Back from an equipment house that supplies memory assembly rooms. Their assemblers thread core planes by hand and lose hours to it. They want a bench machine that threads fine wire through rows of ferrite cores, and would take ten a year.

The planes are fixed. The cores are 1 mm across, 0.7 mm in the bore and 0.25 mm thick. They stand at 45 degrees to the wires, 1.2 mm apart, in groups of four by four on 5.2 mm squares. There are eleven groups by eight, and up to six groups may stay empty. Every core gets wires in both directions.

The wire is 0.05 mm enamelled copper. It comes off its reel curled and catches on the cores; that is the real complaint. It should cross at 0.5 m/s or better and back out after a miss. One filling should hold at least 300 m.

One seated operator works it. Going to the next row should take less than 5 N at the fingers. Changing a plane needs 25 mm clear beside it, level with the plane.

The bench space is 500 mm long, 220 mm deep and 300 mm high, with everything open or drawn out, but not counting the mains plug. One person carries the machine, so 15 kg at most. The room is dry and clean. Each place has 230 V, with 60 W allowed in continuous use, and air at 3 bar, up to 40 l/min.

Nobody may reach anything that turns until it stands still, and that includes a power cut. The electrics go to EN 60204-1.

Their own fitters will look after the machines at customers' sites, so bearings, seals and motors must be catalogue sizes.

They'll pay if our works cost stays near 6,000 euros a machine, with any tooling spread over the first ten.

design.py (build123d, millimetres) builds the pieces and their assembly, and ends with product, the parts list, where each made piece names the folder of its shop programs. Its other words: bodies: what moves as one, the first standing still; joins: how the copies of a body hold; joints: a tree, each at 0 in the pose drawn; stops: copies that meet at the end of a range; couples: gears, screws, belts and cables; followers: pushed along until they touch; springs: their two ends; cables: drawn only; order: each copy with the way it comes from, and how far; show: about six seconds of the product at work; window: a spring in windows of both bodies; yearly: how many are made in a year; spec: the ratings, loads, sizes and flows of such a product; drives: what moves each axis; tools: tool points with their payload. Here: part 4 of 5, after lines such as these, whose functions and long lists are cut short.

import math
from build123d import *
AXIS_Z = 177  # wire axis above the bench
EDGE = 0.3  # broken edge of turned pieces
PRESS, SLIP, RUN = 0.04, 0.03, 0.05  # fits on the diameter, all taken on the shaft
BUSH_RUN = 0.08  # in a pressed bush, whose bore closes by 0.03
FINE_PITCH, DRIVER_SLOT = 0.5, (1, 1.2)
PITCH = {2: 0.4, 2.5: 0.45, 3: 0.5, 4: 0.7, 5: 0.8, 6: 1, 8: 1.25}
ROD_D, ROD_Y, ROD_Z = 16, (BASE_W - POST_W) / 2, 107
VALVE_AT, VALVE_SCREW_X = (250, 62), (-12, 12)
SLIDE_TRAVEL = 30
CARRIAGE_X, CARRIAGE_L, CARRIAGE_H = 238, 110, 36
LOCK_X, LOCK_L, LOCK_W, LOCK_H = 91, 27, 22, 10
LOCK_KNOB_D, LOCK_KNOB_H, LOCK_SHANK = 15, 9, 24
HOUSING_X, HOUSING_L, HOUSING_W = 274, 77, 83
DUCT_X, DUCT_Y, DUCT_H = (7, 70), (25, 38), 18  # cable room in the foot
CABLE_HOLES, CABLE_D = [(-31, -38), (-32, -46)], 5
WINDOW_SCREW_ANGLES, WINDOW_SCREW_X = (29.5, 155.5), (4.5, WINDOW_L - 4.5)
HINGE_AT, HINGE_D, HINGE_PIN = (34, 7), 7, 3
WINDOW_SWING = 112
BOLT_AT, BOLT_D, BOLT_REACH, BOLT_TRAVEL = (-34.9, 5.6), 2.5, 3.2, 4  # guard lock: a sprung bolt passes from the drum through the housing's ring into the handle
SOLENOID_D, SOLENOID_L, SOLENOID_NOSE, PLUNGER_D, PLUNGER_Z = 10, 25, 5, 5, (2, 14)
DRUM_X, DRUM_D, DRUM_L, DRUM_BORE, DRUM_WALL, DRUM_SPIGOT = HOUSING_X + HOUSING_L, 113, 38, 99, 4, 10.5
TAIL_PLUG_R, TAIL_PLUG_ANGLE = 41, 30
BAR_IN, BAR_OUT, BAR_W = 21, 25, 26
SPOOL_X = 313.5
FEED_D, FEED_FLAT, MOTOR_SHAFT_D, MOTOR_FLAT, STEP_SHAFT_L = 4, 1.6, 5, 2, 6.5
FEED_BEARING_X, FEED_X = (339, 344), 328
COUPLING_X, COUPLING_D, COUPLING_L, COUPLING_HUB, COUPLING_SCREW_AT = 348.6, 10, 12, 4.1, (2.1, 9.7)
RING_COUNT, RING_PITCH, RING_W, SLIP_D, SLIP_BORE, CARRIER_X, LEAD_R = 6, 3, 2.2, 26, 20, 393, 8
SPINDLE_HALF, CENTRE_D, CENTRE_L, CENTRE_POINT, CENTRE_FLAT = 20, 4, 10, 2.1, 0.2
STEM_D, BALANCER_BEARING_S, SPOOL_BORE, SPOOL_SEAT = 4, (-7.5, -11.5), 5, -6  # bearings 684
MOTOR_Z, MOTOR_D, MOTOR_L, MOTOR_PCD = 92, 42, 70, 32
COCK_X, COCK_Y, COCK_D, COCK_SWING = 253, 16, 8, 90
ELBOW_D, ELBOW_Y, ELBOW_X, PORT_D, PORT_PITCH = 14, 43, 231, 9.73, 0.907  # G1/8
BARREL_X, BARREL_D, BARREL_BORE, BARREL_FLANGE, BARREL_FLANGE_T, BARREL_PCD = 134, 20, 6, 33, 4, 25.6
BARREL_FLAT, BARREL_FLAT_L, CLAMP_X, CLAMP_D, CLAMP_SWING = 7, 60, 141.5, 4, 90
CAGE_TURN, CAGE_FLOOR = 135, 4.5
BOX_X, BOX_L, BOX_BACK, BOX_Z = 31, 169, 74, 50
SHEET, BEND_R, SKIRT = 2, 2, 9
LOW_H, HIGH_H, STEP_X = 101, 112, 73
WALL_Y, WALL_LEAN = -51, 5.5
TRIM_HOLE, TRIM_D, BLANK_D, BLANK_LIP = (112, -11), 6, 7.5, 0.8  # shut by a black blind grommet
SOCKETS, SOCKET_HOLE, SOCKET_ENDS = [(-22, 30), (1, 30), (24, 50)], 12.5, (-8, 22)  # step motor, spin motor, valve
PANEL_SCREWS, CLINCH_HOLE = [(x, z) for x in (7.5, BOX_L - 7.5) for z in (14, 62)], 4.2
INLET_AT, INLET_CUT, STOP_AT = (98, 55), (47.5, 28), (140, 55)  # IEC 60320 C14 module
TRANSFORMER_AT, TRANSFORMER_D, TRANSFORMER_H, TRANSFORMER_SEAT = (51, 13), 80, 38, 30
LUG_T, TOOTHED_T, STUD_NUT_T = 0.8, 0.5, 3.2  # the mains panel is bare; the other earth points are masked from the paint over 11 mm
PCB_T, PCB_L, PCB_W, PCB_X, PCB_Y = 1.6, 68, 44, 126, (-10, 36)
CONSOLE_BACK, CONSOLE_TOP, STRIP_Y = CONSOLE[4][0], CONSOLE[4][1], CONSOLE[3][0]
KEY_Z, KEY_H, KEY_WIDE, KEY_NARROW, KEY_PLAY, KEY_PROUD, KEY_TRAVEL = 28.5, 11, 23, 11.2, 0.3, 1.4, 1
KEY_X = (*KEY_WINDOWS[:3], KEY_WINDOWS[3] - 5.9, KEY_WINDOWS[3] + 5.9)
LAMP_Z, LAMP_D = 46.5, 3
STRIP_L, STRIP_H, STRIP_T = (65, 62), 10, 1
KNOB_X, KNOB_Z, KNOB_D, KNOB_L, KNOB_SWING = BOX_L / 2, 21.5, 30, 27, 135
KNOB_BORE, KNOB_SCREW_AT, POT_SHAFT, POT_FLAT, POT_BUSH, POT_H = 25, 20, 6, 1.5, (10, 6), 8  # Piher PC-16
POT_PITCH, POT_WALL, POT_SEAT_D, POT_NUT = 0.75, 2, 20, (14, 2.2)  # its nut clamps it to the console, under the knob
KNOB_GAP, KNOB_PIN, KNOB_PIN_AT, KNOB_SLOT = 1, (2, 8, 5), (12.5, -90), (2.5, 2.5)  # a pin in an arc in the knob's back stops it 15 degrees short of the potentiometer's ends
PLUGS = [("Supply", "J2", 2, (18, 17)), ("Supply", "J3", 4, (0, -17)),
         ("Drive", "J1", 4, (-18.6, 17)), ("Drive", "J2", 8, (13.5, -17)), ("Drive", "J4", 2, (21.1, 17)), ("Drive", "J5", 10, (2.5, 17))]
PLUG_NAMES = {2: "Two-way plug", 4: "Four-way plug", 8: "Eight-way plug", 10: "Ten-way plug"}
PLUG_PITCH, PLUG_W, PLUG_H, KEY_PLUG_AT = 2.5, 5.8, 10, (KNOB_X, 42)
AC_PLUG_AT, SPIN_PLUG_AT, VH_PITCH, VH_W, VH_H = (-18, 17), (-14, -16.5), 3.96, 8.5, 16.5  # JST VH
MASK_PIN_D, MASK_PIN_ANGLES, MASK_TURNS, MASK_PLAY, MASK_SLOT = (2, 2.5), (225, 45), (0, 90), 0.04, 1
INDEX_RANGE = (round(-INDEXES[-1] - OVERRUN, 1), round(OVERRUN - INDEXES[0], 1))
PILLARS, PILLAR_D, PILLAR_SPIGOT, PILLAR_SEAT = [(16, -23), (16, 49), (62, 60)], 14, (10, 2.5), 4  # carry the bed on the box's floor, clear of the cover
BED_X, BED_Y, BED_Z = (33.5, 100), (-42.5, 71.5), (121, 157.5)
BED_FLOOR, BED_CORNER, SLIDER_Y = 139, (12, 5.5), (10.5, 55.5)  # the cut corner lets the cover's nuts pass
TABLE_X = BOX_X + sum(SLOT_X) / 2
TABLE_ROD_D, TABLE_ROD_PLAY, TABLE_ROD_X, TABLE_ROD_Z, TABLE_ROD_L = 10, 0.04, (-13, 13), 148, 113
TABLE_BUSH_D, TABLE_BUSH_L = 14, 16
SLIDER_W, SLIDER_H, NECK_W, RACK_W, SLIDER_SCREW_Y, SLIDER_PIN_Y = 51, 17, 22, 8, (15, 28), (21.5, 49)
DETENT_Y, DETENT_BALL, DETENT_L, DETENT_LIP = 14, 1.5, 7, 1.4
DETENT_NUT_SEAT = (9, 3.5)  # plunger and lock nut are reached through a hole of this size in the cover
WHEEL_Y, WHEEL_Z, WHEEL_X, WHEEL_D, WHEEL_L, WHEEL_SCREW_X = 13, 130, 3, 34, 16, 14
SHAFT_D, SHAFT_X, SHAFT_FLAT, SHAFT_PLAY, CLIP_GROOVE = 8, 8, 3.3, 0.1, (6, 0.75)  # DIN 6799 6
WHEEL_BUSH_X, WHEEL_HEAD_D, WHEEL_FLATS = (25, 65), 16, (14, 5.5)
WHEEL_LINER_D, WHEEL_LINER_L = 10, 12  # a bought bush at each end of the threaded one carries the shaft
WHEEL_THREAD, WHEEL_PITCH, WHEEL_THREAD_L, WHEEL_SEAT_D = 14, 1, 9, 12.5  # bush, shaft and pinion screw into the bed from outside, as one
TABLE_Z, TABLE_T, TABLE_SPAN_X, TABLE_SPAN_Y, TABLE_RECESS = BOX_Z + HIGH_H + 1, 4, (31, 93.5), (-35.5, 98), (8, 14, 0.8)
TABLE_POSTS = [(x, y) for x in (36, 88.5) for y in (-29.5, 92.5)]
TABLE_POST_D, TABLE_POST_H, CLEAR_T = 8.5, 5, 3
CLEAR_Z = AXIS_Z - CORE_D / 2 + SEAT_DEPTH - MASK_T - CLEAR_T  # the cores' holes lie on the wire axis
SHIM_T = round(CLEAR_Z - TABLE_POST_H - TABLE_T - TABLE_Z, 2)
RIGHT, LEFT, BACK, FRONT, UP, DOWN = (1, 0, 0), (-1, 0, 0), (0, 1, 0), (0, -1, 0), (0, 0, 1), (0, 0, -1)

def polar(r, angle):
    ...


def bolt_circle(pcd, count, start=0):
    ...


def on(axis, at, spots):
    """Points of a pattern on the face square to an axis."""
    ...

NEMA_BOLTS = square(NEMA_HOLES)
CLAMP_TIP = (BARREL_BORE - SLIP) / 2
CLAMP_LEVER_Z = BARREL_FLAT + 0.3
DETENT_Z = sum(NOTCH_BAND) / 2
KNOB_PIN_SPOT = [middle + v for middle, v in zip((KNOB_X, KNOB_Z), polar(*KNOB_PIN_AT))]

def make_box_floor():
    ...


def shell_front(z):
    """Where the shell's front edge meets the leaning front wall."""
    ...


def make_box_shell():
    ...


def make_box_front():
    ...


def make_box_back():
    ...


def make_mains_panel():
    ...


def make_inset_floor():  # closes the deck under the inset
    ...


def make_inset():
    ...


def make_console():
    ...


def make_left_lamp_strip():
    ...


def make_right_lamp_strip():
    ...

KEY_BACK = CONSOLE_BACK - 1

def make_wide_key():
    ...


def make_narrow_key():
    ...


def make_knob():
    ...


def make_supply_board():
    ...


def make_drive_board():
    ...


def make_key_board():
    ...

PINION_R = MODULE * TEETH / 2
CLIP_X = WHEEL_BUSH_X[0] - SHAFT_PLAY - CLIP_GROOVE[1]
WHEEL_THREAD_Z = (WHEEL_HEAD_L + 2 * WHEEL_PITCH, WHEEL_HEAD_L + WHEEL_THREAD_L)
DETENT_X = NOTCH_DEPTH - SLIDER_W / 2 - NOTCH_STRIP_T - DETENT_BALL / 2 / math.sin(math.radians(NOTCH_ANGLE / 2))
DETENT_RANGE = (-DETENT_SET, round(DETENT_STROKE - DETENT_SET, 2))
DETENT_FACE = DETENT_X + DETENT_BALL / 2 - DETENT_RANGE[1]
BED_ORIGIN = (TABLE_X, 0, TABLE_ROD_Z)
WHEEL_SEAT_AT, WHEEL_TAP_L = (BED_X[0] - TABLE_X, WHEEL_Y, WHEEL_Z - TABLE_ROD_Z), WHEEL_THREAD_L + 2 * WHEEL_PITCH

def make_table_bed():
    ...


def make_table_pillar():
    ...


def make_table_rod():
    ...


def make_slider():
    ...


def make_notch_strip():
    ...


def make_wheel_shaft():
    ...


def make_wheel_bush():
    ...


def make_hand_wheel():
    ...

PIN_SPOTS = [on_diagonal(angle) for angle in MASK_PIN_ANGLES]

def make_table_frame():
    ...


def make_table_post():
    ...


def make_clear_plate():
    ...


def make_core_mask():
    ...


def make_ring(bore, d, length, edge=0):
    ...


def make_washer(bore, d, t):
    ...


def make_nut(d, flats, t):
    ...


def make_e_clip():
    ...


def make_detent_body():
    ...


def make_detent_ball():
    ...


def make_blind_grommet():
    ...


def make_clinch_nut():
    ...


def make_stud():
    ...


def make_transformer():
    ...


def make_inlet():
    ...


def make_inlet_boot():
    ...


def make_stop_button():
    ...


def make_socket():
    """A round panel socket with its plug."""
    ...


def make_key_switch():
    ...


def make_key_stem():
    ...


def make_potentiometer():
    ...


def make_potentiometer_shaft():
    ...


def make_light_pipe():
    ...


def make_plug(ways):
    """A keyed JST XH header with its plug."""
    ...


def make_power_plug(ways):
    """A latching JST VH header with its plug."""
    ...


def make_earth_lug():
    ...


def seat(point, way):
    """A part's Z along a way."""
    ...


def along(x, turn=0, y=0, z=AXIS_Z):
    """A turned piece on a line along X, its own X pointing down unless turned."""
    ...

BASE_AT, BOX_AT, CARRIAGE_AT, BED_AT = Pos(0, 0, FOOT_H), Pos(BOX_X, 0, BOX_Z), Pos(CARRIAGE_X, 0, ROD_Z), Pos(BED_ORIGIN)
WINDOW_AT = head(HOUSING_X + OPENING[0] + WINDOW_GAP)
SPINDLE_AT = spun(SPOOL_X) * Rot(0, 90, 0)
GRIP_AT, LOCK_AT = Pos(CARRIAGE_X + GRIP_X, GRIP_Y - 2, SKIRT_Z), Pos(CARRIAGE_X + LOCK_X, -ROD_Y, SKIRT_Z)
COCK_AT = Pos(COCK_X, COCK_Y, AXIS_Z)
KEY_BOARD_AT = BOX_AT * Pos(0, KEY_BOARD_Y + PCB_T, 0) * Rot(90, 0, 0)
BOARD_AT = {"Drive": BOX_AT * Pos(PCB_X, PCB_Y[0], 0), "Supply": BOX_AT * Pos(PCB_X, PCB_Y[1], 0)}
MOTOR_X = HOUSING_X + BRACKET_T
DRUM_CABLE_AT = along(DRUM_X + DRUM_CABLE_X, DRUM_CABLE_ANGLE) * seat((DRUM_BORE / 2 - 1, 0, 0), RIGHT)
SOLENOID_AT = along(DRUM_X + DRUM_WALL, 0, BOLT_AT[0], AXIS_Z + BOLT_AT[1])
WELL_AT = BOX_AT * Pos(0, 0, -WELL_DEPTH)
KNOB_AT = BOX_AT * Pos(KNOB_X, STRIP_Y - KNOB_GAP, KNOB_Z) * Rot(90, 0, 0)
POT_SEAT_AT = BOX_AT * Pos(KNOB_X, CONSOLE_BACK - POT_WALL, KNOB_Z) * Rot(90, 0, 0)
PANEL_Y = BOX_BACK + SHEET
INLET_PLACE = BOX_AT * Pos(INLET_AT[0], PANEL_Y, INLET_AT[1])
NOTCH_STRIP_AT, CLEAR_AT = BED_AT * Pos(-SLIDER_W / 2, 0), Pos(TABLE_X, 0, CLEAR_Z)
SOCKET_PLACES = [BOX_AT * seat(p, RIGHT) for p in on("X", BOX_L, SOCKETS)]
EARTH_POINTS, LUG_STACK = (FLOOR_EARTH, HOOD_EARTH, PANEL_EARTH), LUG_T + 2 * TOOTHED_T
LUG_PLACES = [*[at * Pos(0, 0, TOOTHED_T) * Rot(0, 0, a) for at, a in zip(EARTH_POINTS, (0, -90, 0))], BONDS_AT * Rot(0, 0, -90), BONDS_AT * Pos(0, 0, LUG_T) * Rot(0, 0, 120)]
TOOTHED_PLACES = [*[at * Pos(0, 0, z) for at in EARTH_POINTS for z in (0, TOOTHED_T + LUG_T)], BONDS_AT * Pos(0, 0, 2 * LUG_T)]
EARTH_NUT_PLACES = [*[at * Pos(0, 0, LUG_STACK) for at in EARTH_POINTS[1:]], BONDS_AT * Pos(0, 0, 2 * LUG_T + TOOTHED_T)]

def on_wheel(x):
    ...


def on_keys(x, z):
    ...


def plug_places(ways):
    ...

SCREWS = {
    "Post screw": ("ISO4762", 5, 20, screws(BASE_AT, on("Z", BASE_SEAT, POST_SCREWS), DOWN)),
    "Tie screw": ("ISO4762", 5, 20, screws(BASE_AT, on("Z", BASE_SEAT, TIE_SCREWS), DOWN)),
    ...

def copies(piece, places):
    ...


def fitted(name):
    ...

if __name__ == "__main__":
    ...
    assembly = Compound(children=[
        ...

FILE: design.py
        BOX_AT * make_box_floor(),  # Box floor-1
        BOX_AT * make_box_shell(),  # Box shell-1
        BOX_AT * Pos(0, shell_front(CONSOLE_TOP), CONSOLE_TOP) * Rot(-WALL_LEAN, 0, 0) * make_box_front(),  # Box front-1
        BOX_AT * Pos(0, BOX_BACK - SHEET, 0) * make_box_back(),  # Box back-1
        *copies(make_clinch_nut(), [BOX_AT * seat(p, FRONT) for p in on("Y", BOX_BACK - SHEET, PANEL_SCREWS)]),  # Panel nut
        BOX_AT * Pos(0, BOX_BACK, 0) * make_mains_panel(),  # Mains panel-1
        BOX_AT * Pos(0, 0, LOW_H - 2 * SHEET) * make_inset_floor(),  # Inset floor-1

        BOX_AT * Pos(0, 0, LOW_H - SHEET) * make_inset(),  # Inset-1
        BOX_AT * Pos(*TRIM_HOLE, LOW_H) * make_blind_grommet(),  # Blind grommet-1
        BOX_AT * make_console(),  # Console-1
        BOX_AT * Pos(0, STRIP_Y, LAMP_Z) * make_left_lamp_strip(),  # Left lamp strip-1
        BOX_AT * Pos(BOX_L - STRIP_L[1], STRIP_Y, LAMP_Z) * make_right_lamp_strip(),  # Right lamp strip-1
        *copies(make_light_pipe(), [BOX_AT * seat((x, STRIP_Y, LAMP_Z), FRONT) for x in KEY_X]),  # Light pipe
        *copies(make_wide_key(), [BOX_AT * Pos(x, KEY_BACK, KEY_Z) for x in KEY_X[:3]]),  # Wide key
        *copies(make_narrow_key(), [BOX_AT * Pos(x, KEY_BACK, KEY_Z) for x in KEY_X[3:]]),  # Narrow key
        KNOB_AT * make_knob(),  # Knob-1
        BOX_AT * seat(*on("Y", STRIP_Y + KNOB_PIN[2], [KNOB_PIN_SPOT]), FRONT) * make_ring(0, *KNOB_PIN[:2], 0.2),  # Knob pin-1
        KEY_BOARD_AT * make_key_board(),  # Key board-1
        on_keys(KEY_X[0], KEY_Z) * make_key_switch(),  # Stop switch-1
        on_keys(KEY_X[0], KEY_Z) * make_key_stem(),  # Stop stem-1
        *copies(make_key_switch(), [on_keys(x, KEY_Z) for x in KEY_X[1:]]),  # Key switch
        *copies(make_key_stem(), [on_keys(x, KEY_Z) for x in KEY_X[1:]]),  # Key stem
        on_keys(KNOB_X, KNOB_Z) * make_potentiometer(),  # Potentiometer-1
        on_keys(KNOB_X, KNOB_Z) * make_potentiometer_shaft(),  # Potentiometer shaft-1
        POT_SEAT_AT * make_washer(POT_BUSH[0] + 0.2, POT_NUT[0] + 1, TOOTHED_T),  # Potentiometer washer-1
        POT_SEAT_AT * Pos(0, 0, TOOTHED_T) * make_nut(POT_BUSH[0], *POT_NUT),  # Potentiometer nut-1
        KEY_BOARD_AT * Pos(*KEY_PLUG_AT) * Rot(180, 0, 0) * make_plug(10),  # Key plug-1
        BOARD_AT["Supply"] * make_supply_board(),  # Supply board-1
        BOARD_AT["Drive"] * make_drive_board(),  # Drive board-1
        BOARD_AT["Supply"] * Pos(*AC_PLUG_AT, PCB_T) * make_power_plug(2),  # Transformer plug-1
        BOARD_AT["Drive"] * Pos(*SPIN_PLUG_AT, PCB_T) * make_power_plug(4),  # Spin plug-1
        *copies(make_plug(2), plug_places(2)),  # Two-way plug
        *copies(make_plug(4), plug_places(4)),  # Four-way plug
        *copies(make_plug(8), plug_places(8)),  # Eight-way plug
        *copies(make_plug(10), plug_places(10)),  # Ten-way plug
        WELL_AT * Pos(*TRANSFORMER_AT) * make_transformer(),  # Transformer-1
        *copies(make_earth_lug(), LUG_PLACES),  # Earth lug
        *copies(make_stud(), [at * Pos(0, 0, -SHEET) for at in EARTH_POINTS[1:]]),  # Earth stud
        *copies(make_washer(4.3, 8, TOOTHED_T), TOOTHED_PLACES),  # Toothed washer
        *copies(make_nut(4, 7, STUD_NUT_T), EARTH_NUT_PLACES),  # Earth nut
        INLET_PLACE * make_inlet(),  # Mains inlet-1
        INLET_PLACE * make_inlet_boot(),  # Inlet boot-1
        BOX_AT * Pos(STOP_AT[0], PANEL_Y, STOP_AT[1]) * Rot(-90, 0, 0) * make_stop_button(),  # Stop button-1
        BOX_AT * seat((STOP_AT[0], BOX_BACK, STOP_AT[1]), FRONT) * make_nut(16, 19, 3),  # Stop button nut-1
        SOCKET_PLACES[0] * make_socket(),  # Step socket-1
        SOCKET_PLACES[1] * make_socket(),  # Spin socket-1
        SOCKET_PLACES[2] * make_socket(),  # Valve socket-1
        *copies(make_nut(12, 15, 4), [BOX_AT * seat(p, LEFT) for p in on("X", BOX_L - SHEET, SOCKETS)]),  # Socket nut
        *copies(make_table_pillar(), [BOX_AT * Pos(*at) for at in PILLARS]),  # Table pillar
        BED_AT * make_table_bed(),  # Table bed-1
        *copies(make_table_rod(), [BED_AT * seat((x, BED_Y[0] + 0.75, 0), BACK) for x in TABLE_ROD_X]),  # Table rod
        BED_AT * make_slider(),  # Slider-1
        *copies(make_ring(TABLE_ROD_D + BUSH_RUN - RUN, TABLE_BUSH_D + PRESS, TABLE_BUSH_L, EDGE),
                [BED_AT * seat((x, y, 0), BACK) for y in (SLIDER_Y[0], SLIDER_Y[1] - TABLE_BUSH_L) for x in TABLE_ROD_X]),  # Table bush
        NOTCH_STRIP_AT * make_notch_strip(),  # Notch strip-1
        BED_AT * seat((DETENT_FACE, DETENT_Y, DETENT_Z), RIGHT) * make_detent_body(),  # Detent-1
        BED_AT * Pos(DETENT_X, DETENT_Y, DETENT_Z) * make_detent_ball(),  # Detent ball-1
        BED_AT * seat((BED_X[0] + DETENT_NUT_SEAT[1] - TABLE_X, DETENT_Y, DETENT_Z), LEFT) * make_nut(3, 5.5, 1.5),  # Detent nut-1
        on_wheel(SHAFT_X) * make_wheel_shaft(),  # Wheel shaft-1
        on_wheel(WHEEL_BUSH_X[0]) * make_wheel_bush(),  # Wheel bush-1
        *copies(make_ring(SHAFT_D + BUSH_RUN - RUN, WHEEL_LINER_D + PRESS, WHEEL_LINER_L, EDGE), [on_wheel(x) for x in (WHEEL_BUSH_X[0], WHEEL_BUSH_X[1] - WHEEL_LINER_L)]),  # Wheel liner
        on_wheel(CLIP_X + 0.03) * make_e_clip(),  # Wheel clip-1
        on_wheel(WHEEL_X) * make_hand_wheel(),  # Hand wheel-1
        Pos(TABLE_X, 0, TABLE_Z) * make_table_frame(),  # Table frame-1
        *copies(make_ring(0, 3, 8, EDGE), [Pos(TABLE_X, y, TABLE_Z - 5) for y in SLIDER_PIN_Y]),  # Frame pin
        *copies(make_washer(4.3, 8, SHIM_T), [Pos(x, y, TABLE_Z + TABLE_T) for x, y in TABLE_POSTS]),  # Table shim
        *copies(make_table_post(), [Pos(x, y, CLEAR_Z - TABLE_POST_H) for x, y in TABLE_POSTS]),  # Table post
        CLEAR_AT * make_clear_plate(),  # Clear plate-1
        *copies(make_washer(4.3, 9, 0.8), [Pos(x, y, CLEAR_Z + CLEAR_T) for x, y in TABLE_POSTS]),  # Table washer
        CLEAR_AT * Pos(0, 0, CLEAR_T) * make_core_mask(),  # Core mask-1
        CLEAR_AT * Pos(*PIN_SPOTS[0]) * make_ring(0, MASK_PIN_D[0], 4, 0.2),  # Mask pin-1
        CLEAR_AT * Pos(*PIN_SPOTS[1]) * make_ring(0, MASK_PIN_D[1], 4, 0.25),  # Large mask pin-1
        *fitted("Post screw"),  # Post screw
        *fitted("Tie screw"),  # Tie screw
        *fitted("Support screw"),  # Support screw
        *fitted("Box screw"),  # Box screw
        *fitted("Valve screw"),  # Valve screw
        *fitted("Ledge screw"),  # Ledge screw
        *fitted("Side rod screw"),  # Side rod screw
        *fitted("Rod screw"),  # Rod screw
        *fitted("Collar screw"),  # Collar screw
        *fitted("Grip screw"),  # Grip screw
        *fitted("Lock block screw"),  # Lock block screw
        *fitted("Housing screw"),  # Housing screw
        *fitted("Bracket screw"),  # Bracket screw
        *fitted("Spin motor screw"),  # Spin motor screw
        *fitted("Motor pulley screw"),  # Motor pulley screw
        *fitted("Rotor pulley screw"),  # Rotor pulley screw
        *fitted("Window screw"),  # Window screw
        *fitted("Drum screw"),  # Drum screw
        *fitted("Retainer screw"),  # Retainer screw
        *fitted("Shield screw"),  # Shield screw
        *fitted("Holder screw"),  # Holder screw
        *fitted("Cap screw"),  # Cap screw
        *fitted("Flange screw"),  # Flange screw
        *fitted("Step motor screw"),  # Step motor screw
        *fitted("Cup screw"),  # Cup screw
        *fitted("Coupling screw"),  # Coupling screw
        *fitted("Cone screw"),  # Cone screw
        *fitted("Plate screw"),  # Plate screw
        *fitted("Block screw"),  # Block screw
        *fitted("Stop post screw"),  # Stop post screw
        *fitted("Top screw"),  # Top screw
        *fitted("Barrel screw"),  # Barrel screw
        *fitted("Saddle screw"),  # Saddle screw
        *fitted("Tip screw"),  # Tip screw
        *fitted("Rest screw"),  # Rest screw
        *fitted("Inset screw"),  # Inset screw
        *fitted("Lamp strip screw"),  # Lamp strip screw
        *fitted("Left shell screw"),  # Left shell screw
        *fitted("Right shell screw"),  # Right shell screw
        *fitted("Console screw"),  # Console screw
        *fitted("Key board screw"),  # Key board screw
        *fitted("Board screw"),  # Board screw
        *fitted("Transformer screw"),  # Transformer screw
        *fitted("Earth screw"),  # Earth screw
        *fitted("Panel screw"),  # Panel screw
        *fitted("Knob screw"),  # Knob screw
        *fitted("Pillar screw"),  # Pillar screw
        *fitted("Bed screw"),  # Bed screw
        *fitted("Table rod screw"),  # Table rod screw
        *fitted("Notch strip screw"),  # Notch strip screw
        *fitted("Wheel screw"),  # Wheel screw
        *fitted("Frame screw"),  # Frame screw
        *fitted("Table screw"),  # Table screw
    ])

# ---------------------------------------------------------------- product
ALU, SHEET_ALU, BRASS, BRONZE, STAINLESS, SHAFTING = "aluminium 6061-T6", "aluminium 5052-H32", "brass C360", "phosphor bronze", "stainless steel 303", "hardened shaft steel"
ENAMEL, GREY, BLACK = "#e4e0d4 paint", "#6b6968 paint", "#1c1c20 paint"
MADE = {
    (ALU, ENAMEL): ["Base", "Post", "Tie plate", "End support", "Carriage", "Housing", "Drum", "Tail shield", "Cap", "Nose plate", "Front block", "Stop post", "Barrel",
                    "Saddle", "Tip holder", "Nose rest", "Plinth", "Box floor", "Console", "Knob", "Hand wheel"],
    (ALU, GREY): ["Window handle", "Cock lever", "Clamp lever"],
    (ALU, BLACK): ["Slide grip", "Lock block", "Table bed", "Driving cone", "Window hinge"],
    (ALU, "aluminium"): ["Motor bracket", "Stop collar", "Rotor flange", "Motor cup", "Rotor pulley", "Motor pulley", "Table frame", "Table pillar"],
    (SHEET_ALU, "aluminium"): ["Bearing retainer", "Mains panel"],
    (SHEET_ALU, ENAMEL): ["Box shell", "Box front", "Box back", "Inset floor"],
    (SHAFTING, "blackened steel"): ["Guide rod", "Table rod"],
    ("steel C45", "blackened steel"): ["Side rod", "Spindle cone", "Balancing cone", "Wheel shaft", "Lock screw"],
    ("tool steel O1", "steel"): ["Notch strip"],
    ("case-hardening steel 16MnCr5", "steel"): ["Centre"],
    (STAINLESS, "stainless steel"): ["Rotor", "Slip hub", "Feed shaft", "Centre nut", "Guide head", "Tip", "Table post", "Spool spacer"],
    ("alloy steel 42CrMo4", "blackened steel"): ["Clamp screw"],
    ("stainless steel 304", "stainless steel"): ["Guide tube", "Wire liner"],
    ("spring steel", "steel"): ["Cone spring"],
    (BRASS, "brass"): ["Slip ring", "Manifold", "Cock plug", "Slider", "Bearing spacer"],
    (BRASS, "chrome"): ["Wheel bush"],
    ("brass C260", "#26262c paint"): ["Core mask"],
    ("phenolic laminate", "brown plastic"): ["Ring carrier", "Brush ramp", "Brush holder"],
    ("acetal (POM)", "black plastic"): ["Spool"],
    ("acetal (POM)", "#e9e5da plastic"): ["Wide key", "Narrow key"],
    ("rubber NBR", "black rubber"): ["Cone facing"],
    ("acrylic", "clear"): ["Window", "Clear plate"],
    ("acrylic", "#17171c plastic"): ["Inset"],
    ("acrylic", "#33363b plastic"): ["Left lamp strip", "Right lamp strip"],
    ("FR4", "green"): ["Supply board", "Drive board", "Key board"],
}


def thread(male, d, start, end, pitch=None):
    return {"male": male, "d": d, "pitch": pitch or PITCH[d], "from": list(start), "to": list(end)}


def unit(name, material, finish, grams, threads=None, **more):
    return {"bought": name, "material": material, "finish": finish, "grams": grams, **({"threads": threads} if threads else {}), **more}


def plug(ways):
    return unit(f"JST XH header with plug, {ways} ways, 3 A", "PA6", "white plastic", 1)


STEPPER = "step motor NEMA 17, 23 long, 1.8 deg, unipolar with 6 leads, 0.4 A 15 ohm a phase, 0.09 Nm"
DC_MOTOR = "DC motor 42 x 70, 24 V 25 W, 3600 rpm, 0.07 Nm, 1.5 A, 3.4 ohm"
KEY_SWITCH, POT = "key switch 10 x 10 with return spring and ribbed stem, 1 mm travel, 24 V 50 mA", "potentiometer Piher PC-16 10k, 300 deg, M10 bush, 6 mm shaft with a flat"
STOP_SWITCH = "key switch 10 x 10, normally closed, with return spring and ribbed stem, 1 mm travel, 24 V 50 mA"
PLUNGER = "spring ball plunger M3 x 7, hardened ball 1.5, stroke 0.4, 5 to 7 N"
SOLENOID = "tubular pull solenoid 10 x 25 with M5 nose and sprung bolt, 24 V 1.5 W continuous, stroke 4, 0.3 N"
BOUGHT = {
    "Foot": {"bought": "FOOT 20x4"}, "Post pin": {"bought": "ISO2338 4x30"}, "Housing pin": {"bought": "ISO2338 4x14"}, "Hinge pin": {"bought": "ISO2338 3x20"},
    "Plate pin": {"bought": "ISO2338 3x10"}, "Magnet": {"bought": "MAGNET 4x2"}, "Spindle nut": {"bought": "ISO10511 M3"}, "Earth nut": {"bought": "ISO4032 M4"},
    "Box pin": {"bought": "ISO2338 4x24"}, "Frame pin": {"bought": "ISO2338 3x8"}, "Lever pin": {"bought": "ISO2338 2x5"},
    "Mask pin": {"bought": "ISO2338 2x4"}, "Large mask pin": {"bought": "ISO2338 2.5x4"}, "Knob pin": {"bought": "ISO2338 2x8"},
    "Detent nut": {"bought": "ISO4035 M3"}, "Wheel clip": {"bought": "DIN6799 6"},
    "Panel nut": {"bought": "CLINCH M3"}, "Earth stud": {"bought": "STUD M4x16"}, "Tail cushion": {"bought": "ORING 16x1.5"},
    "Front guide seal": {"bought": "ORING 8.5x1.5"}, "Rear guide seal": {"bought": "ORING 7.5x1.5"},
    "Cock seal": {"bought": "ORING 6.3x1"}, "Grip ring": {"bought": "ORING 17x1.5"}, "Cock clip": {"bought": "DIN6799 6"},
    "Table washer": {"bought": "NYLON M4"},
    "Slide bush": unit("sintered bronze bush 16 x 20 x 16, soaked in oil", BRONZE, "bronze", 12),
    "Table bush": unit("sintered bronze bush 10 x 14 x 16, soaked in oil", BRONZE, "bronze", 8),
    "Wheel liner": unit("steel-backed bush 8 x 10 x 12, lined with PTFE", "steel", "steel", 2.5),
    "Table shim": unit(f"laminated peel shim 4.3 x 8, sold {2 * SHIM_T:g} thick in layers of 0.025, peeled to about {SHIM_T:g}", "stainless steel 304", "stainless steel", 0.23),
    "Toothed washer": unit("serrated lock washer DIN 6798 A4.3", "spring steel", "zinc steel", 0.1),
    "Detent": unit(PLUNGER, "steel", "blackened steel", 0.25, [thread(True, 3, (0, 0, 0), (0, 0, -DETENT_L))]), "Detent ball": unit(PLUNGER, "steel", "steel", 0.01),
    "Coupling": unit("Oldham coupling 10 x 12, bores 4 and 5, 0.2 Nm, takes 0.1 offset and 0.5 end float", "aluminium", "aluminium", 2,
                     [thread(False, 2.5, (0, COUPLING_D / 2, z), (0, bore / 2, z)) for bore, z in zip((FEED_D, MOTOR_SHAFT_D), COUPLING_SCREW_AT)]),
    "Entry nozzle": unit("ceramic wire nozzle 2 x 12, outlet 0.2", "ceramic", "white", 0.1),
    "Tip nozzle": unit("ceramic wire nozzle 2 x 19, outlet 0.15", "ceramic", "white", 0.2),
    **{f"{name} bearing {ring}": {"bought": f"BEARING {size}"} for name, size in (("Front", 6001), ("Mid", 6805), ("Tail", 688), ("Feed", 684), ("Balancer", 684)) for ring in ("inner", "outer")},
    "Wave spring": unit("wave spring washer 22 x 27.5 for bearing 6001, free height 2.5", "spring steel", "steel", 0.5, flexible=True),
    "Step motor": unit(STEPPER, "steel", "black paint", 140, [thread(False, 3, (x, y, 0), (x, y, 4.5)) for x, y in NEMA_BOLTS]),
    "Step motor shaft": unit(STEPPER, "steel", "steel", 5),
    "Spin motor": unit(DC_MOTOR, "steel", "black paint", 390, [thread(False, 3, (x, y, 0), (x, y, 6)) for x, y in bolt_circle(MOTOR_PCD, 4, 45)]),
    "Spin motor shaft": unit(DC_MOTOR, "steel", "steel", 13),
    "Belt": unit("round polyurethane belt 3 x 235, stretched 7%", "TPU", "orange plastic", 2),
    "Brush": unit("silver graphite brush in a sprung cartridge 2 x 12, standing 2 proud when free, 2 mm travel, 1 A", "brass", "brass", 0.3),
    "Wire eyelet": unit("ceramic funnel eyelet 3 x 0.5 x 4", "ceramic", "white", 0.1),
    "Wire winding": unit("enamelled copper wire 0.05", "copper", "copper", 10, prop=True),
    "Lead grommet": unit("silicone grommet sleeve 1 x 2 x 4", "silicone", "white rubber", 0.02),
    "Cable grommet": unit("silicone grommet sleeve 5 x 6 x 9", "silicone", "white rubber", 0.1),
    "Shield grommet": unit("silicone grommet sleeve 5 x 6 x 15.5", "silicone", "white rubber", 0.15),
    "Window switch": unit("reed switch 4 x 20, 24 V 0.1 A", "PA6", "black plastic", 1),
    "Window lock": unit(SOLENOID, "steel", "zinc steel", 11, [thread(True, SOLENOID_NOSE, (0, 0, 0), (0, 0, EDGE - DRUM_WALL))]),
    "Window bolt": unit(SOLENOID, "steel", "steel", 2.7),
    "Cable tie": unit("cable tie 2.5 wide", "PA6", "white plastic", 0.1),
    "Blind grommet": unit("blind grommet for a hole of 6 in sheet of 2", "rubber EPDM", "black rubber", 0.2),
    "Inlet boot": unit("stretch-on insulating boot for the mains inlet", "rubber EPDM", "black rubber", 6),
    "Hose elbow": unit("swivel elbow G1/8 with sealing ring, and ferrule for hose 6 x 11", "brass", ENAMEL, 22, [thread(True, PORT_D, (0, 0, 0), (0, -5.5, 0), PORT_PITCH)]),
    "Air valve": unit("solenoid valve 24 V 2 W with filter regulator, 0.5 to 3 bar", "aluminium", BLACK, 190, [thread(False, 4, (x, 0, 0), (x, 0, 10)) for x in VALVE_SCREW_X]),
    "Transformer": unit("potted toroidal transformer 230 V to 18 V, 60 VA, with thermal fuse", "copper", "black plastic", 750),
    "Mains inlet": unit("snap-in mains inlet IEC 60320 C14 with double-pole switch and fuse T 0.5 A", "PA6", "black plastic", 28),
    "Stop button": unit("latching stop button 16 mm, normally closed, 24 V 5 A", "PA6", "red plastic", 18, [thread(True, 16, (0, 0, 0), (0, 0, -10), 1)]),
    "Stop button nut": unit("panel nut M16x1", "brass", "nickel", 3, [thread(False, 16, (0, 0, 0), (0, 0, 3), 1)]),
    **{f"{name} socket": unit(f"round panel socket M12x1 with keyed plug, {ways} ways, {amps} A", "PA6", "black plastic", 6, [thread(True, 12, (0, 0, 0), (0, 0, SOCKET_ENDS[0]), 1)])
       for name, ways, amps in (("Step", 8, 2), ("Spin", 4, 5), ("Valve", 2, 5))},
    "Socket nut": unit("panel nut M12x1", "PA6", "black plastic", 1, [thread(False, 12, (0, 0, 0), (0, 0, 4), 1)]),
    "Earth lug": unit("ring terminal M4 for 1.5 mm2", "copper", "tin", 0.6),
    "Key switch": unit(KEY_SWITCH, "PA6", "black plastic", 1), "Key stem": unit(KEY_SWITCH, "PA6", "white plastic", 0.2),
    "Stop switch": unit(STOP_SWITCH, "PA6", "black plastic", 1), "Stop stem": unit(STOP_SWITCH, "PA6", "white plastic", 0.2),
    "Potentiometer": unit(POT, "steel", "zinc steel", 6, [thread(True, POT_BUSH[0], (0, 0, POT_H), (0, 0, POT_H + POT_BUSH[1]), POT_PITCH)]),
    "Potentiometer shaft": unit(POT, "aluminium", "aluminium", 2),
    "Potentiometer washer": unit("toothed washer for an M10 bush", "spring steel", "zinc steel", 0.4),
    "Potentiometer nut": unit("panel nut M10x0.75", "brass", "nickel", 1.6, [thread(False, POT_BUSH[0], (0, 0, 0), (0, 0, POT_NUT[1]), POT_PITCH)]),
    "Light pipe": unit("press-in light pipe 3 x 16 with crush ribs", "PC", "clear", 0.2),
    "Transformer plug": unit("JST VH header with plug, 2 ways, 10 A", "PA6", "white plastic", 2),
    "Spin plug": unit("JST VH header with plug, 4 ways, 10 A", "PA6", "white plastic", 3),
    "Head plug": unit("wire-to-wire connector on an adhesive base, 4 ways, 7 A", "PA6", "white plastic", 1),
    "Tail plug": unit("wire-to-wire connector on an adhesive base, 6 ways, 3 A", "PA6", "white plastic", 1),
    "Lock plug": unit("wire-to-wire connector on an adhesive base, 2 ways, 3 A", "PA6", "white plastic", 0.5),
    **{name: plug(ways) for ways, name in PLUG_NAMES.items()}, "Key plug": plug(10),
    **{name: {"bought": f"{kind} M{d}x{length}"} for name, (kind, d, length, _) in SCREWS.items()},
}
for slotted in ("Rod screw", "Stop post screw", "Ledge screw"):
    kind, d, length, _ = SCREWS[slotted]
    BOUGHT[slotted] = unit(f"slotted screw {kind} M{d}x{length}", "steel", ENAMEL, round(0.006 * d * d * (length + 3), 1), [thread(True, d, (0, 0, 0), (0, 0, -length))])
for name, finish in {"Table screw": "chrome", "Top screw": ENAMEL, "Inset screw": "blackened steel", "Lamp strip screw": "blackened steel"}.items():
    BOUGHT[name]["finish"] = finish

PIECES = {name: {"folder": name.lower().replace(" ", "_"), "material": material, "finish": finish} for (material, finish), names in MADE.items() for name in names}
for name, threads in {
    "Lock screw": [thread(True, 6, (0, 0, 2 - LOCK_SHANK), (0, 0, -3))],
    "Lock block": [thread(False, 6, (0, 0, 0), (0, 0, -LOCK_H))],
    "Centre": [thread(True, CENTRE_D, (0, 0, CENTRE_POINT), (0, 0, CENTRE_L), FINE_PITCH)],
    "Centre nut": [thread(False, CENTRE_D, (0, 0, 0), (0, 0, 3), FINE_PITCH)],
    "Rotor": [thread(False, CENTRE_D, (s * BAR_OUT, 0, 0), (s * BAR_IN, 0, 0), FINE_PITCH) for s in (-1, 1)],
    "Clamp screw": [thread(True, CLAMP_D, (0, 0, CLAMP_TIP), (0, 0, CLAMP_LEVER_Z), FINE_PITCH)],
    "Barrel": [thread(False, CLAMP_D, (-BARREL_FLAT, 0, CLAMP_X - BARREL_X), (-BARREL_BORE / 2, 0, CLAMP_X - BARREL_X), FINE_PITCH)],
    "Wheel bush": [thread(True, WHEEL_THREAD, *[(0, 0, z) for z in WHEEL_THREAD_Z], WHEEL_PITCH)],
    "Table bed": [thread(False, WHEEL_THREAD, WHEEL_SEAT_AT, (WHEEL_SEAT_AT[0] + WHEEL_TAP_L, *WHEEL_SEAT_AT[1:]), WHEEL_PITCH)],
}.items():
    PIECES[name]["threads"] = threads

COUNT = {"Foot": 4, "Post": 4, "Post pin": 4, "Guide rod": 2, "Slide bush": 4, "Housing pin": 2, "Hinge pin": 2, "Brush holder": 2, "Brush": 2 * RING_COUNT,
         "Ring carrier": RING_COUNT, "Slip ring": RING_COUNT, "Feed bearing outer": 2, "Feed bearing inner": 2, "Balancer bearing outer": 2, "Balancer bearing inner": 2,
         "Centre": 2, "Centre nut": 2, "Plate pin": 2, "Cock seal": 2, "Light pipe": 5, "Wide key": 3, "Narrow key": 2, "Key switch": 4, "Key stem": 4,
         "Wire eyelet": 2, "Lead grommet": RING_COUNT, "Cable grommet": 3, "Earth lug": 5, "Earth nut": 3, "Earth stud": 2, "Toothed washer": 7, "Panel nut": 4,
         "Two-way plug": 2, "Four-way plug": 2, "Socket nut": 3, "Table rod": 2, "Table post": 4, "Table washer": 4, "Table shim": 4, "Table pillar": 3,
         "Stop collar": 2, "Table bush": 4, "Wheel liner": 2, "Box pin": 2, "Frame pin": 2, "Lever pin": 2, "Tail cushion": 2,
         **{name: len(screw[3]) for name, screw in SCREWS.items()}}


def each(*names):
    """All copies of these pieces; a name with a number is that one copy."""
    return [copy for n in names for copy in ([n] if n[-1].isdigit() else [f"{n}-{k + 1}" for k in range(COUNT.get(n, 1))])]


def joined(how, first, second):
    """Joins copy to copy, or several copies to one."""
    a, b = each(first), each(second)
    return [[copy, b[k * len(b) // len(a)], how] for k, copy in enumerate(a)]


def put(names, way=None, travel=40, **more):
    step = {"put": [names] if names[0] == "@" else each(*names.split(", ")), **more}
    return {**step, "from": list(way), "travel": travel} if way else step


def group(name, *steps):
    return {"group": name, "steps": list(steps)}


def point(place, *p):
    return [round(v, 2) for v in (place * Pos(*p)).position]


def way_of(place, *v):
    return [round(b - a, 4) for a, b in zip(place.position, (place * Pos(*v)).position)]


SPINDLE_WAY, OPEN_WAY = way_of(SPINDLE_AT, *UP), way_of(SPINDLE_AT, *BACK)
AGAINST_SPINDLE = [-v for v in SPINDLE_WAY]
KEYS, STEMS, SWITCHES = each("Wide key", "Narrow key"), each("Stop stem", "Key stem"), each("Stop switch", "Key switch")
PLUG_COPIES = {}
for board, ref, ways, _ in PLUGS:
    kind = PLUG_NAMES[ways]
    PLUG_COPIES[board, ref] = f"{kind}-{1 + sum(c.startswith(kind) for c in PLUG_COPIES.values())}"

BODIES = {
    "frame": ["Base-1"],
    "carriage": each("Carriage", "Slide bush", "Slide grip", "Grip screw", "Lock block", "Lock block screw", "Motor bracket", "Bracket screw", "Spin motor", "Spin motor screw",
                     "Head plug", "Cable grommet", "Shield grommet", "Belt", "Housing", "Housing pin", "Housing screw", "Window switch", "Hinge pin", "Drum", "Cable tie", "Drum screw", "Bearing retainer",
                     "Retainer screw", "Tail shield", "Shield screw", "Cap", "Cap screw", "Brush holder", "Holder screw", "Brush", "Wave spring", "Front bearing outer",
                     "Mid bearing outer", "Tail bearing outer", "Nose plate", "Plate pin", "Plate screw", "Stop post", "Stop post screw", "Front block", "Block screw", "Manifold",
                     "Guide head", "Front guide seal", "Rear guide seal", "Guide tube", "Hose elbow", "Barrel", "Barrel screw", "Saddle", "Saddle screw", "Tip holder", "Grip ring", "Tip", "Tip screw",
                     "Entry nozzle", "Tip nozzle", "Lever pin", "Tail plug", "Tail cushion", "Window lock", "Lock plug", "Top screw"),
    "lock": each("Lock screw"),
    "bolt": each("Window bolt"),
    "spin shaft": each("Spin motor shaft", "Motor pulley", "Motor pulley screw"),
    "rotor": each("Rotor", "Wire eyelet", "Wire liner", "Rotor pulley", "Rotor pulley screw", "Front bearing inner", "Mid bearing inner", "Tail bearing inner", "Rotor flange", "Flange screw",
                  "Motor cup", "Cup screw", "Step motor", "Step motor screw", "Slip hub", "Lead grommet", "Ring carrier", "Slip ring", "Brush ramp", "Feed bearing outer", "Bearing spacer", "Centre", "Centre nut"),
    "feed shaft": each("Step motor shaft", "Coupling", "Coupling screw", "Feed shaft", "Feed bearing inner", "Cone spring", "Driving cone", "Cone facing", "Cone screw"),
    "spool": each("Spindle cone", "Spool", "Spool spacer", "Wire winding", "Balancer bearing inner", "Spindle nut"),
    "balancer": each("Balancing cone", "Balancer bearing outer"),
    "window": each("Window", "Window hinge", "Window handle", "Window screw", "Magnet"),
    "air cock": each("Cock plug", "Cock seal", "Cock clip", "Cock lever"),
    "tip clamp": each("Clamp screw", "Clamp lever"),
    "table": each("Slider", "Table bush", "Notch strip", "Notch strip screw", "Table frame", "Frame pin", "Frame screw", "Table shim", "Table post", "Clear plate", "Table washer", "Table screw", "Core mask", "Mask pin", "Large mask pin"),
    "detent": each("Detent ball"),
    "hand wheel": each("Hand wheel", "Wheel screw", "Wheel shaft", "Wheel clip"),
    "knob": each("Knob", "Knob screw", "Potentiometer shaft"),
    **{f"key {k + 1}": list(pair) for k, pair in enumerate(zip(KEYS, STEMS))},
}

JOINS = [
    *joined("glue", "Foot", "Base"), *joined("press", "Post pin", "Base"), *joined("press", "Slide bush", "Carriage"), *joined("press", "Housing pin", "Carriage"),
    *joined("press", "Hinge pin", "Housing"), *joined("press", "Plate pin", "Housing"), *joined("glue", "Window switch", "Housing"), *joined("glue", "Magnet", "Window handle"),
    *joined("press", "Box pin", "Base"), *joined("glue", "Head plug", "Spin motor"), *joined("glue", "Tail plug", "Tail shield"), *joined("glue", "Brush", "Brush holder"),
    *[[copy, wall, "glue"] for copy, wall in zip(each("Cable grommet"), each("Housing", "Housing", "Drum"))], *joined("glue", "Lock plug", "Drum"),
    *joined("glue", "Shield grommet", "Tail shield"), *joined("glue", "Lead grommet", "Slip hub"),
    *joined("press", "Front bearing inner", "Rotor"), *joined("press", "Mid bearing inner", "Rotor"), *joined("press", "Tail bearing inner", "Slip hub"),
    *joined("press", "Feed bearing outer", "Rotor"), *joined("press", "Bearing spacer", "Rotor"), *joined("press", "Balancer bearing outer", "Balancing cone"),
    *joined("glue", "Wire eyelet", "Rotor"), *joined("glue", "Wire liner", "Rotor"), *joined("glue", "Ring carrier", "Slip hub"), *joined("glue", "Brush ramp", "Slip hub"), *joined("glue", "Slip ring", "Ring carrier"),
    *joined("glue", "Cone facing", "Driving cone"), *joined("linked", "Wire winding", "Spool"),
    *joined("press", "Manifold", "Front block"), *joined("glue", "Guide tube", "Guide head"), *joined("press", "Cock lever", "Cock plug"), *joined("press", "Clamp lever", "Clamp screw"),
    *joined("glue", "Entry nozzle", "Guide head"), *joined("glue", "Tip nozzle", "Tip"), *joined("press", "Lever pin-1", "Front block"), *joined("press", "Lever pin-2", "Barrel"),
    *joined("weld", "Box front", "Box shell"), *joined("weld", "Box back", "Box shell"),  # TIG corner seams, ground flush
    *joined("weld", "Inset floor", "Box shell"), *joined("press", "Panel nut", "Box back"), *joined("press", "Earth stud-1", "Box shell"), *joined("press", "Earth stud-2", "Mains panel"),
    *joined("glue", "Inset", "Inset floor"), *joined("glue", "Left lamp strip", "Console"), *joined("glue", "Right lamp strip", "Console"), *joined("press", "Light pipe", "Console"),
    *[[key, stem, "press"] for key, stem in zip(KEYS, STEMS)], *joined("press", "Knob pin", "Console"), *joined("snap", "Blind grommet", "Box shell"),
    *[[switch, "Key board-1", "solder"] for switch in SWITCHES], *joined("solder", "Potentiometer", "Key board"), *joined("solder", "Key plug", "Key board"),
    *[[copy, f"{board} board-1", "solder"] for (board, _), copy in PLUG_COPIES.items()], *joined("solder", "Transformer plug", "Supply board"), *joined("solder", "Spin plug", "Drive board"),
    *joined("snap", "Mains inlet", "Mains panel"), *joined("press", "Inlet boot", "Mains inlet"), *joined("press", "Frame pin", "Slider"),
    *joined("press", "Table bush", "Slider"), *joined("press", "Wheel liner", "Wheel bush"),
    *joined("glue", "Mask pin", "Clear plate"), *joined("glue", "Large mask pin", "Clear plate"), *joined("rests", "Core mask", "Clear plate"),
]

ON_AXIS = [SPOOL_X, 0, AXIS_Z]
WHEEL_TURN = 180 / math.pi / PINION_R  # degrees of the hand wheel for a millimetre of the table
JOINTS = [
    # The head's weight, and the lock screw after it, seat the four bushes on the rods, so their play does not reach the tip
    {"name": "slide", "type": "slide", "on": "frame", "moves": "carriage", "at": [CARRIAGE_X, -ROD_Y, ROD_Z], "axis": RIGHT, "range": [0, SLIDE_TRAVEL],
     "after": {"lock": 90}, "holds_by": ["Lock screw-1", "Guide rod-1"]},
    {"name": "lock", "type": "screw", "on": "carriage", "moves": "lock", "at": point(LOCK_AT, 0, 0, 0), "axis": DOWN, "pitch": PITCH[6], "range": [0, 18 * 360], "comes_out": True},
    {"name": "spin", "type": "hinge", "on": "carriage", "moves": "rotor", "at": ON_AXIS, "axis": RIGHT},
    {"name": "feed", "type": "hinge", "on": "rotor", "moves": "feed shaft", "at": [FEED_BEARING_X[1], 0, AXIS_Z], "axis": RIGHT},
    {"name": "spool", "type": "hinge", "on": "rotor", "moves": "spool", "at": ON_AXIS, "axis": SPINDLE_WAY},
    {"name": "balancer", "type": "hinge", "on": "spool", "moves": "balancer", "at": point(SPINDLE_AT, 0, 0, BALANCER_BEARING_S[1]), "axis": SPINDLE_WAY},
    {"name": "spin motor", "type": "hinge", "on": "carriage", "moves": "spin shaft", "at": [MOTOR_X, 0, MOTOR_Z], "axis": RIGHT},
    {"name": "row", "type": "slide", "on": "frame", "moves": "table", "at": BED_ORIGIN, "axis": BACK, "range": INDEX_RANGE},
    {"name": "hand wheel", "type": "hinge", "on": "frame", "moves": "hand wheel", "at": [BOX_X, WHEEL_Y, WHEEL_Z], "axis": LEFT,
     "range": [v * WHEEL_TURN for v in INDEX_RANGE], "holds_by": ["Detent ball-1", "Notch strip-1"]},
    {"name": "detent", "type": "slide", "on": "frame", "moves": "detent", "at": point(BED_AT, DETENT_X, DETENT_Y, DETENT_Z), "axis": LEFT, "range": DETENT_RANGE},
    {"name": "bolt", "type": "slide", "on": "carriage", "moves": "bolt", "at": point(SOLENOID_AT, 0, 0, 0), "axis": RIGHT, "range": [0, BOLT_TRAVEL]},
    {"name": "window", "type": "hinge", "on": "carriage", "moves": "window", "at": point(WINDOW_AT, 0, *HINGE_AT), "axis": LEFT, "range": [0, WINDOW_SWING],
     "after": {"bolt": BOLT_TRAVEL}, "holds_by": "hand"},
    {"name": "air cock", "type": "hinge", "on": "carriage", "moves": "air cock", "at": point(COCK_AT, 0, 0, 0), "axis": DOWN, "range": [0, COCK_SWING], "holds_by": ["Cock seal-1", "Front block-1"]},
    {"name": "tip clamp", "type": "screw", "on": "carriage", "moves": "tip clamp", "at": [CLAMP_X, 0, AXIS_Z], "axis": UP, "pitch": FINE_PITCH, "range": [0, CLAMP_SWING]},
    {"name": "speed", "type": "hinge", "on": "frame", "moves": "knob", "at": point(BOX_AT, KNOB_X, STRIP_Y, KNOB_Z), "axis": BACK, "range": [-KNOB_SWING, KNOB_SWING],
     "holds_by": ["Potentiometer shaft-1", "Potentiometer-1"]},
    *[{"name": f"key {k + 1}", "type": "slide", "on": "frame", "moves": f"key {k + 1}", "at": point(BOX_AT, x, KEY_BACK, KEY_Z), "axis": BACK, "range": [0, KEY_TRAVEL]}
      for k, x in enumerate(KEY_X)],
]

ORDER = [
    group("stem", put("Guide head"), put("Entry nozzle", RIGHT, 15), put("Guide tube", LEFT, 10), put("Front guide seal", LEFT, 140), put("Rear guide seal", RIGHT, 10)),
    group("cock", put("Cock plug"), put("Cock seal-1", DOWN, 20), put("Cock seal-2", UP, 25), put("Cock lever", UP, 10)),
    group("tip", put("Tip"), put("Tip nozzle", RIGHT, 30)),
    group("barrel", put("Barrel"), put("Lever pin-2", UP, 8)),
    group("nozzle", put("Front block"), put("Manifold", RIGHT, 40), put("Lever pin-1", UP, 8), put("@cock", UP, 40), put("Cock clip", LEFT, 15), put("Hose elbow", BACK, 10), put("@stem", LEFT, 30),
          put("@barrel", LEFT, 130), put("Barrel screw", LEFT, 12), put("Tip holder", LEFT, 40), put("Grip ring", LEFT, 30), put("@tip", LEFT, 30),
          put("Tip screw", way_of(along(0, -CAGE_TURN), *RIGHT), 10), put("Saddle", DOWN, 15), put("Saddle screw", DOWN, 20),
          put("Clamp screw", UP, 10), put("Clamp lever", UP, 10)),  # the screw is driven home first, and the lever pressed on along the barrel
    group("spindle", put("Spindle cone"), put("Spool", AGAINST_SPINDLE, 35), put("Wire winding", in_place="wound"), put("Spool spacer", AGAINST_SPINDLE, 18),
          group("balancer", put("Balancing cone"), *[put(f"Balancer bearing outer-{k}, Balancer bearing inner-{k}", AGAINST_SPINDLE, 12) for k in (1, 2)]),
          put("@balancer", AGAINST_SPINDLE, 18), put("Spindle nut", AGAINST_SPINDLE, 8)),
    group("driver", put("Driving cone"), put("Cone facing", LEFT, 6)),

    group("drum", put("Drum"), put("Mid bearing outer, Mid bearing inner", RIGHT, 55), put("Bearing retainer", RIGHT, 50), put("Retainer screw", RIGHT, 50),
          put("Window lock, Window bolt", RIGHT, 65), put("Lock plug", RIGHT, 40), put("Cable grommet-3", way_of(DRUM_CABLE_AT, *UP), 12), put("Cable tie", in_place="tied")),
    group("stepper", put("Step motor, Step motor shaft"), put("Coupling", LEFT, 8), put("Feed shaft", LEFT, 8), put("Coupling screw", OPEN_WAY, 6),
          put("Motor cup", LEFT, 65), put("Step motor screw", LEFT, 10)),
    group("slip rings", put("Slip hub"), put("Lead grommet", LEFT, 8), *[put(f"{name}-{k + 1}", RIGHT, 30) for k in range(RING_COUNT) for name in ("Ring carrier", "Slip ring")],
          put("Brush ramp", RIGHT, 12), put("Tail bearing inner, Tail bearing outer", RIGHT, 10)),
    group("rotor", put("Rotor"), put("Wire liner", LEFT, 32), put("Wire eyelet-1", LEFT, 8), put("Wire eyelet-2", path=[[8, 0, 0], [35 * v for v in OPEN_WAY]]),
          put("Feed bearing outer-1, Feed bearing inner-1", RIGHT, 20), put("Bearing spacer", RIGHT, 20),
          put("Feed bearing outer-2, Feed bearing inner-2", RIGHT, 20), put("Front bearing inner, Front bearing outer", LEFT, 30), put("@drum", RIGHT, 20),
          put("Rotor flange", RIGHT, 45), put("Flange screw", RIGHT, 50), put("@stepper", RIGHT, 65), put("@slip rings", RIGHT, 10), put("Cup screw", RIGHT, 70),  # the tail journal is clocked true before these are tightened
          put("Cone spring", path=[[-13, 0, 0], [40 * v for v in OPEN_WAY]]), put("@driver", path=[[-10, 0, 0], [40 * v for v in OPEN_WAY]]), put("Cone screw", OPEN_WAY, 12), put("@spindle", OPEN_WAY, 45),
          put("Centre-1", SPINDLE_WAY, 12), put("Centre-2", AGAINST_SPINDLE, 12), put("Centre nut-1", SPINDLE_WAY, 8), put("Centre nut-2", AGAINST_SPINDLE, 8)),  # to change the spool, both centres are backed off; they are set again so that both cones bear
    group("lower brushes", put("Brush holder-1"), put(", ".join(each("Brush")[:RING_COUNT]), DOWN, 15)),
    group("upper brushes", put("Brush holder-2"), put(", ".join(each("Brush")[RING_COUNT:]), UP, 15)),
    group("tail", put("Tail shield"), put("Shield grommet", LEFT, 20), put("Tail plug", LEFT, 10), put("@lower brushes", LEFT, 35), put("@upper brushes", LEFT, 35), put("Holder screw", RIGHT, 15)),  # worn brushes are renewed with their holder
    group("window", put("Window"), put("Window hinge", (0, *polar(-1, WINDOW_SCREW_ANGLES[0])), 8), put("Window screw-1, Window screw-2", (0, *polar(1, WINDOW_SCREW_ANGLES[0])), 8),
          put("Window handle", DOWN, 15), put("Window screw-3, Window screw-4", (0, *polar(1, WINDOW_SCREW_ANGLES[1])), 8), put("Magnet", DOWN, 5)),
    group("housing", put("Housing"), put("Cable grommet-1, Cable grommet-2", LEFT, 12), put("Window switch", DOWN, 60), put("Plate pin", LEFT, 10), put("Wave spring", RIGHT, 80)),
    group("motor", put("Motor bracket"), put("Spin motor, Spin motor shaft", RIGHT, 25), put("Spin motor screw", LEFT, 25), put("Motor pulley", LEFT, 15),
          put("Motor pulley screw", FRONT, 10), put("Head plug", RIGHT, 10)),
    group("head", put("Carriage"), put("Slide bush-1, Slide bush-2", LEFT, 20), put("Slide bush-3, Slide bush-4", RIGHT, 20), put("Housing pin", UP, 12), put("@housing", UP, 20),
          put("Housing screw", DOWN, 45), put("@window", UP, 45), put("Hinge pin-1", LEFT, 25), put("Hinge pin-2", RIGHT, 25),
          put("@rotor", RIGHT, 100), put("Drum screw", RIGHT, 75), put("@tail", RIGHT, 40), put("Shield screw", RIGHT, 40),
          put("Tail cushion-1", RIGHT, 8), put("Tail cushion-2", RIGHT, 8), put("Cap", RIGHT, 30),
          put("Cap screw", RIGHT, 12), put("Rotor pulley", LEFT, 20), put("Rotor pulley screw", OPEN_WAY, 10), put("@motor", DOWN, 45), put("Bracket screw", DOWN, 50),
          put("Belt", in_place="threaded"), put("Nose plate", LEFT, 20), put("Plate screw", LEFT, 22),
          put("Stop post", UP, 8), put("Stop post screw", UP, 12), put("Top screw", UP, 8), put("@nozzle", LEFT, 30), put("Block screw", LEFT, 32),
          put("Slide grip", DOWN, 10), put("Grip screw", DOWN, 45), put("Lock block", DOWN, 10), put("Lock block screw", DOWN, 20),
          put("Guide rod", RIGHT, 200), put("Stop collar-1", RIGHT, 50), put("Stop collar-2", LEFT, 40), put("Collar screw", UP, 10), put("Lock screw", DOWN, 28)),
    group("slider", put("Slider"), put("Table bush-1, Table bush-2", FRONT, 20), put("Table bush-3, Table bush-4", BACK, 20), put("Frame pin", UP, 10), put("Notch strip", LEFT, 8), put("Notch strip screw", LEFT, 10)),
    group("wheel drive", put("Wheel bush"), put("Wheel liner-1", LEFT, 20), put("Wheel liner-2", RIGHT, 20), put("Wheel shaft", RIGHT, 60), put("Wheel clip", UP, 15)),
    group("table top", put("Table frame"), put("Table shim", UP, 5), put("Table post", UP, 10), put("Clear plate", UP, 10),
          put("Mask pin, Large mask pin", UP, 8), put("Table washer", UP, 8), put("Table screw", UP, 20)),
    group("back", put("Box back"), put("Panel nut", FRONT, 5)),
    group("cover", put("Box shell"), put("Inset floor", DOWN, 120), put("Earth stud-1", RIGHT, 20), put("Box front", FRONT, 10), put("@back", BACK, 10), put("Inset", UP, 5),
          put("Inset screw", UP, 8), put("Blind grommet", UP, 8), put("Nose rest", UP, 10), put("Rest screw", DOWN, 125), put("Step socket, Spin socket, Valve socket", RIGHT, 15), put("Socket nut", LEFT, 10),
          *[put(name, LEFT, 18) for name in ("Toothed washer-3", "Earth lug-2", "Toothed washer-4", "Earth nut-1")]),
    group("panel", put("Mains panel"), put("Earth stud-2", BACK, 20), put("Mains inlet", BACK, 35), put("Inlet boot", FRONT, 25), put("Stop button", BACK, 35), put("Stop button nut", FRONT, 32),
          *[put(name, FRONT, 18) for name in ("Toothed washer-5", "Earth lug-3", "Toothed washer-6", "Earth nut-2", "Earth lug-4", "Earth lug-5", "Toothed washer-7", "Earth nut-3")]),
    group("key board", put("Key board"), *[put(f"{switch}, {stem}", FRONT, 10) for switch, stem in zip(SWITCHES, STEMS)], put("Key plug", BACK, 10)),
    group("console", put("Console"), put("Left lamp strip, Right lamp strip", FRONT, 20), put("Lamp strip screw", FRONT, 25), put("Light pipe", FRONT, 35), put("Knob pin", FRONT, 25),
          put("Potentiometer, Potentiometer shaft", BACK, 40), put("Potentiometer washer", FRONT, 35), put("Potentiometer nut", FRONT, 35),
          put("@key board", BACK, 35), put("Key board screw", BACK, 12),  # the potentiometer's legs are soldered last, so they carry no load
          put("Wide key, Narrow key", FRONT, 30), put("Knob", FRONT, 30), put("Knob screw", DOWN, 20)),
    *[group(f"{board} board", put(f"{board} board"), put(", ".join([c for (b, _), c in PLUG_COPIES.items() if b == board] + more), UP, 10))
      for board, more in (("Drive", ["Spin plug"]), ("Supply", ["Transformer plug"]))],
    group("box", put("Box floor"), *[put(name, UP, 15) for name in ("Toothed washer-1", "Earth lug-1", "Toothed washer-2", "Earth screw", "Transformer")], put("Transformer screw", UP, 45),
          put("@Supply board", UP, 10), put("@Drive board", UP, 10), put("Board screw", UP, 20), put("@console", UP, 30), put("Console screw", DOWN, 25),
          put("Table pillar", UP, 10), put("Pillar screw", DOWN, 25), put("Table bed", UP, 10), put("Bed screw", UP, 50), put("@slider", UP, 30), put("Table rod", BACK, 120),
          put("Table rod screw", UP, 8), put("Detent, Detent ball", LEFT, 20), put("Detent nut", LEFT, 10),
          put("@cover", UP, 130), put("Left shell screw", LEFT, 10), put("Right shell screw", RIGHT, 10), put("@wheel drive", LEFT, 50),
          # Through the hatch: the plugs of the sockets, and the leads of the mains panel, which have slack for it to lie behind the box
          put("@panel", BACK, 40), put("Panel screw", BACK, 12), put("@table top", UP, 10), put("Frame screw", UP, 25), put("Core mask", UP, 8)),
    group("support", put("End support"), put("Side rod", RIGHT, 10), put("Side rod screw", LEFT, 30)),
    put("Base"), put("Box pin", UP, 12), put("Plinth", UP, 25), put("@box", UP, 15), put("Box screw", DOWN, 50),
    put("@support", LEFT, 40), put("Support screw", DOWN, 40), put("Ledge screw", UP, 60), put("Hand wheel", LEFT, 20), put("Wheel screw", BACK, 25),
    put("Air valve", UP, 10), put("Valve screw", DOWN, 40), put("Tie plate", UP, 10), put("Tie screw", DOWN, 40),
    # The left posts are dowelled and screwed down and take the rods' ends; the right ones are pushed home and dowelled; the rods are locked last
    put("Post pin-1, Post pin-2", DOWN, 35), put("Post-1, Post-2", UP, 15), put(", ".join(each("Post screw")[:4]), DOWN, 40), put("@head", path=[[25, 0, 0], [0, 0, 160]]),
    put("Post-3, Post-4", RIGHT, 25), put("Post pin-3, Post pin-4", DOWN, 35), put(", ".join(each("Post screw")[4:]), DOWN, 40), put("Rod screw", UP, 14), put("Foot", DOWN, 8),
]

# Rails: 230 V 0.3 A from the inlet's fuse and switch to the transformer; 18 V AC 3.3 A to supply board J1; 24 V 1.9 A, 2.9 A peak, from its rectifier, through
# the stop button (J2), out at J3 to drive board J1; 5 V 0.1 A from that board's switching regulator, which loses 0.15 W, out at J5.
# Earth runs from the inlet to the panel's stud, and on to floor and shell.
# Step motor, 0.4 A a phase, chopped by U2 on its 0.5 ohm sense resistors: Q3 to Q6, drive board J2, step socket, first pale cable, tail plug, brushes, slip rings, six leads.
# Spin motor, 1.5 A, limited to 2.5 A by the bridge U3: relay K1, drive board J3, spin socket, second pale cable, head plug. The window switch uses that cable's other two cores.
# The controller's duty ends at 70%, which is 3000 rpm.
# The window switch and the stop key (the first of the console, normally closed, through J5) lie in K1's coil lead. Either, or the stop button, drops K1 whatever
# the controller does: it takes both motors off the rail and shorts the spin motor. K1 holds itself, and pulls in again only on a new start from the keys.
# Window lock, 60 mA: drive board Q8, J2, the first pale cable's other two cores, lock plug. Its spring keeps it shut; a timer on the drive board draws the bolt
# only when K1 has been out for 12 s. From full duty the shorted motor stops the rotor in 2.2 s, and with the belt off it coasts for 6 s.
# Air valve, 0.1 A: drive board Q1, J4, valve socket, dark twin lead. The key board's controller reads the other keys and the knob, and commands the drivers through J5.
def cable(d, finish, body, first, last, *points):
    """A cable through points; a body's name among them moves the next ones to that body. first, last: its ways at the ends."""
    stops = []
    for p in points:
        if isinstance(p, str):
            body = p
        else:
            stops.append([body, [round(v, 2) for v in p[:3]], *p[3:]])
    for k, stop in enumerate(stops):
        if k in (0, len(stops) - 1):
            stop.append(last if k else first)
        elif len(stop) == 2:
            before, here, after = (Vector(s[1]) for s in stops[k - 1:k + 2])
            stop.append([round(v, 3) for v in ((here - before).normalized() + (after - here).normalized()).normalized()])
    return {"d": d, "finish": finish, "through": stops}


def plug_top(board, ref, x=0):
    at = next(p[3] for p in PLUGS if p[:2] == (board, ref))
    return point(BOARD_AT[board], at[0] + x, at[1], PCB_T + PLUG_H)


def socket_end(k, outside, side=0):
    return point(BOX_AT, BOX_L + SOCKET_ENDS[outside], SOCKETS[k][0] + side, SOCKETS[k][1])


def in_drum(x, angle, r=TAIL_PLUG_R):
    return point(along(x), *polar(r, angle), 0)


def into_housing(k):
    return [(HOUSING_X + x, CABLE_HOLES[k][0], AXIS_Z + CABLE_HOLES[k][1], RIGHT) for x in (-1, DUCT_X[0] + 1)]
